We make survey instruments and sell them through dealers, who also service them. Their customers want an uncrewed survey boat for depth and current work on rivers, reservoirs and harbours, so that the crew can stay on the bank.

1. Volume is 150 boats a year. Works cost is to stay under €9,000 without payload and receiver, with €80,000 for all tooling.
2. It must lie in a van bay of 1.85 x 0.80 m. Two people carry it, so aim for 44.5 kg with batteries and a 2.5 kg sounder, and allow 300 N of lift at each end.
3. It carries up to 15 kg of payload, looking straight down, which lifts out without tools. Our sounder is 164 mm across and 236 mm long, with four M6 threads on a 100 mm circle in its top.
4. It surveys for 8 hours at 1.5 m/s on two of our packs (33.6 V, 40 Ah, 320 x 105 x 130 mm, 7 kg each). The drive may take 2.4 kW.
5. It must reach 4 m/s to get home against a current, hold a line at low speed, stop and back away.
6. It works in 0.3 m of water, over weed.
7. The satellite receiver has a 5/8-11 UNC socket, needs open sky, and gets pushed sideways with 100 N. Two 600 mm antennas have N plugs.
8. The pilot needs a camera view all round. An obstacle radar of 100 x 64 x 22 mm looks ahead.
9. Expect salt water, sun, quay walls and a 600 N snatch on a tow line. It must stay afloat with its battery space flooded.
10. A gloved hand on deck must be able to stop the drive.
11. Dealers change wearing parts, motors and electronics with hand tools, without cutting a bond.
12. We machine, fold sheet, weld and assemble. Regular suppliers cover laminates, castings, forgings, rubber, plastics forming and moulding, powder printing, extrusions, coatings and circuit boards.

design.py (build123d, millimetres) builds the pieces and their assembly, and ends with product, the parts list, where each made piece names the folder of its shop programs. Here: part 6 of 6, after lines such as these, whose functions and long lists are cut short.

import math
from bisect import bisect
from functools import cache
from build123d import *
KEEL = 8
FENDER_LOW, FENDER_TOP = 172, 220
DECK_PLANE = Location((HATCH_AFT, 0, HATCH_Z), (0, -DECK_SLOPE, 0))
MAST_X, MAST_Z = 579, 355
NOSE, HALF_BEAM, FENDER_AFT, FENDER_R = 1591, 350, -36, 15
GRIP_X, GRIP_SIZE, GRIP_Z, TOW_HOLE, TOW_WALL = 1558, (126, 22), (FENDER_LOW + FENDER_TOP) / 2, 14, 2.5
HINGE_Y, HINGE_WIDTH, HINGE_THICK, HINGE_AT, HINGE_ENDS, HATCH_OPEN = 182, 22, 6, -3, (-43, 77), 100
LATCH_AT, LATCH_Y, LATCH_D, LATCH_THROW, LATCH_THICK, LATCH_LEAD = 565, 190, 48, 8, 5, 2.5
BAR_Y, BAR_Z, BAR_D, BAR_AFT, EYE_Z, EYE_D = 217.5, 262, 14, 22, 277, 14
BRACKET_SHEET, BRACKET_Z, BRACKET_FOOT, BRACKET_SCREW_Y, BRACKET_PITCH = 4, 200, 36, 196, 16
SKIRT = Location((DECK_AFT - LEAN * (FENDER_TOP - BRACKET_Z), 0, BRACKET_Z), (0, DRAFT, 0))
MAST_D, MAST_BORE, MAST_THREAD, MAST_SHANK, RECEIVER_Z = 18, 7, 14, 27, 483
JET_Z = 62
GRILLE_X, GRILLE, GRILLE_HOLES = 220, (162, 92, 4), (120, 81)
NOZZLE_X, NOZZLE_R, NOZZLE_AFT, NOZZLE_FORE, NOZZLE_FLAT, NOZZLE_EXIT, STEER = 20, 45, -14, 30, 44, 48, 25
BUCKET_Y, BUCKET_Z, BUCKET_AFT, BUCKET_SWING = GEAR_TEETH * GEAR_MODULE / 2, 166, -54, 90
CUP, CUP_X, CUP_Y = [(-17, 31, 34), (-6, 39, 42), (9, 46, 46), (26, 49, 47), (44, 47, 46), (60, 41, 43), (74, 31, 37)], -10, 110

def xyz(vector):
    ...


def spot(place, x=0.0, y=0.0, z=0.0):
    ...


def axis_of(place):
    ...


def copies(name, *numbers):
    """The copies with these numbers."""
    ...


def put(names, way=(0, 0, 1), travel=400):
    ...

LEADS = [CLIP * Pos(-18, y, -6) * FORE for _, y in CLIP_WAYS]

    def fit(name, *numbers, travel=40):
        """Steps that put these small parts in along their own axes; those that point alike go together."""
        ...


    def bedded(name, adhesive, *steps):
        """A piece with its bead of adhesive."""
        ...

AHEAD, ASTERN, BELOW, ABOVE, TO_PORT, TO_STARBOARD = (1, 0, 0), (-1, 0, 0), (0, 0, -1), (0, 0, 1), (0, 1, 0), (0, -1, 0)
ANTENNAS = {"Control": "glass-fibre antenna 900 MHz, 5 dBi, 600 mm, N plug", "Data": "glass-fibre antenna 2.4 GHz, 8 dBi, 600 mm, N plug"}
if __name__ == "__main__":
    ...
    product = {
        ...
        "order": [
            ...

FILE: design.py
            *({"group": f"rail {k}", "steps": [{"put": [f"Hatch rail-{k}"]}, *fit("Stay bush", k)]} for k in (1, 2)),
            {"group": "hatch", "steps": [
                {"put": ["Hatch-1"]}, put(["@mast"], ABOVE, 30), put(["Mast plate-1"], BELOW, 60), *fit("Foot screw"), *fit("Mast nut"), put(["Mast bush-1"], BELOW, 20),
                bedded("Hatch frame", "Hatch adhesive"), put(["@Hatch frame"], BELOW, 60),
                put(["@rail 1"], BELOW, 60), put(["@rail 2"], BELOW, 60), put(copies("Hatch beam", 1, 2), BELOW, 60), put(["Cable clip-1"], BELOW, 30),
                put(["Receiver socket-1", "Whip socket-1"], -Vector(axis_of(LEADS[0])), 30), put(["Receiver plug-1", "Whip plug-1"], axis_of(LEADS[0]), 30),
                *(put([f"Hatch leaf-{k}", f"Deck leaf-{k}"], ABOVE, 40) for k in (1, 2)), *fit("Hinge bolt"), *fit("Hinge washer"), *fit("Hinge nut")]},
            {"put": ["@hatch"], "turn": {"at": xyz(spot(DECK_PLANE, LATCH_AT - LATCH_THROW - LATCH_D / 2)), "axis": [0, 1, 0], "angle": 3}, "path": [[-10, 0, -0.2], [0, 0, 120]]},
            *fit("Hinge screw"),
            *(put([f"{link} antenna ferrule-1", f"{link} antenna tube-1"], ABOVE, 30) for link in ANTENNAS),
        ],
        "show": [
            {"move": {"impeller": 1080, "steer": STEER, "pan": 60, "tilt": 25}, "seconds": 0.8},
            {"move": {"impeller": 2520, "steer": -STEER, "pan": -60, "tilt": -10}, "seconds": 1.2},
            {"move": {"impeller": 4680, "steer": 0, "reverse": BUCKET_SWING, "pan": 0, "tilt": 45}, "seconds": 1.8},
            {"move": {"reverse": 0, "tilt": 0, "port latch": 180, "starboard latch": 180}, "seconds": 1.8},
            {"move": {"hatch": HATCH_OPEN}, "seconds": 1.2},
        ],
        "spec": {
            "size": [1650, 700, None], "grams": 44500,
            "volts": 33.6, "watts": 2400, "run_hours": 8,
            "loads": [  # full throttle astern; carried by two people; a snatch of the tow line; a hand on the receiver; the motor's peak
                *({"on": f"{name} bucket-1", "newtons": 185, "way": ASTERN, "at": [CUP_X - CUP[3][1], side * (BUCKET_Y + CUP_Y), BUCKET_Z + CUP[3][0]]} for name, side in (("Port", 1), ("Starboard", -1))),
                {"on": "Stern bar-1", "newtons": 300, "way": ABOVE, "at": xyz(spot(SKIRT, -BAR_AFT, 0, BAR_Z - BRACKET_Z))},
                {"on": "Fender-1", "newtons": 300, "way": ABOVE, "at": [NOSE - 11, 0, FENDER_LOW]}, {"on": "Tow pin-1", "newtons": 600, "way": AHEAD, "at": [GRIP_X, 0, GRIP_Z]},
                {"on": "Receiver-1", "newtons": 100, "way": TO_PORT, "at": [MAST_X, -60, RECEIVER_Z + 60]}, {"joint": "impeller", "newton_metres": 3.5}],
            "flows": [{"of": "water", "bar": 0.8, "in": [GRILLE_X - 20, 0, KEEL + 8], "out": [NOZZLE_AFT + 4, 0, JET_Z], "bore": 8}],
            "mates": [["Mast-1", "5/8-11"]],
        },
    }
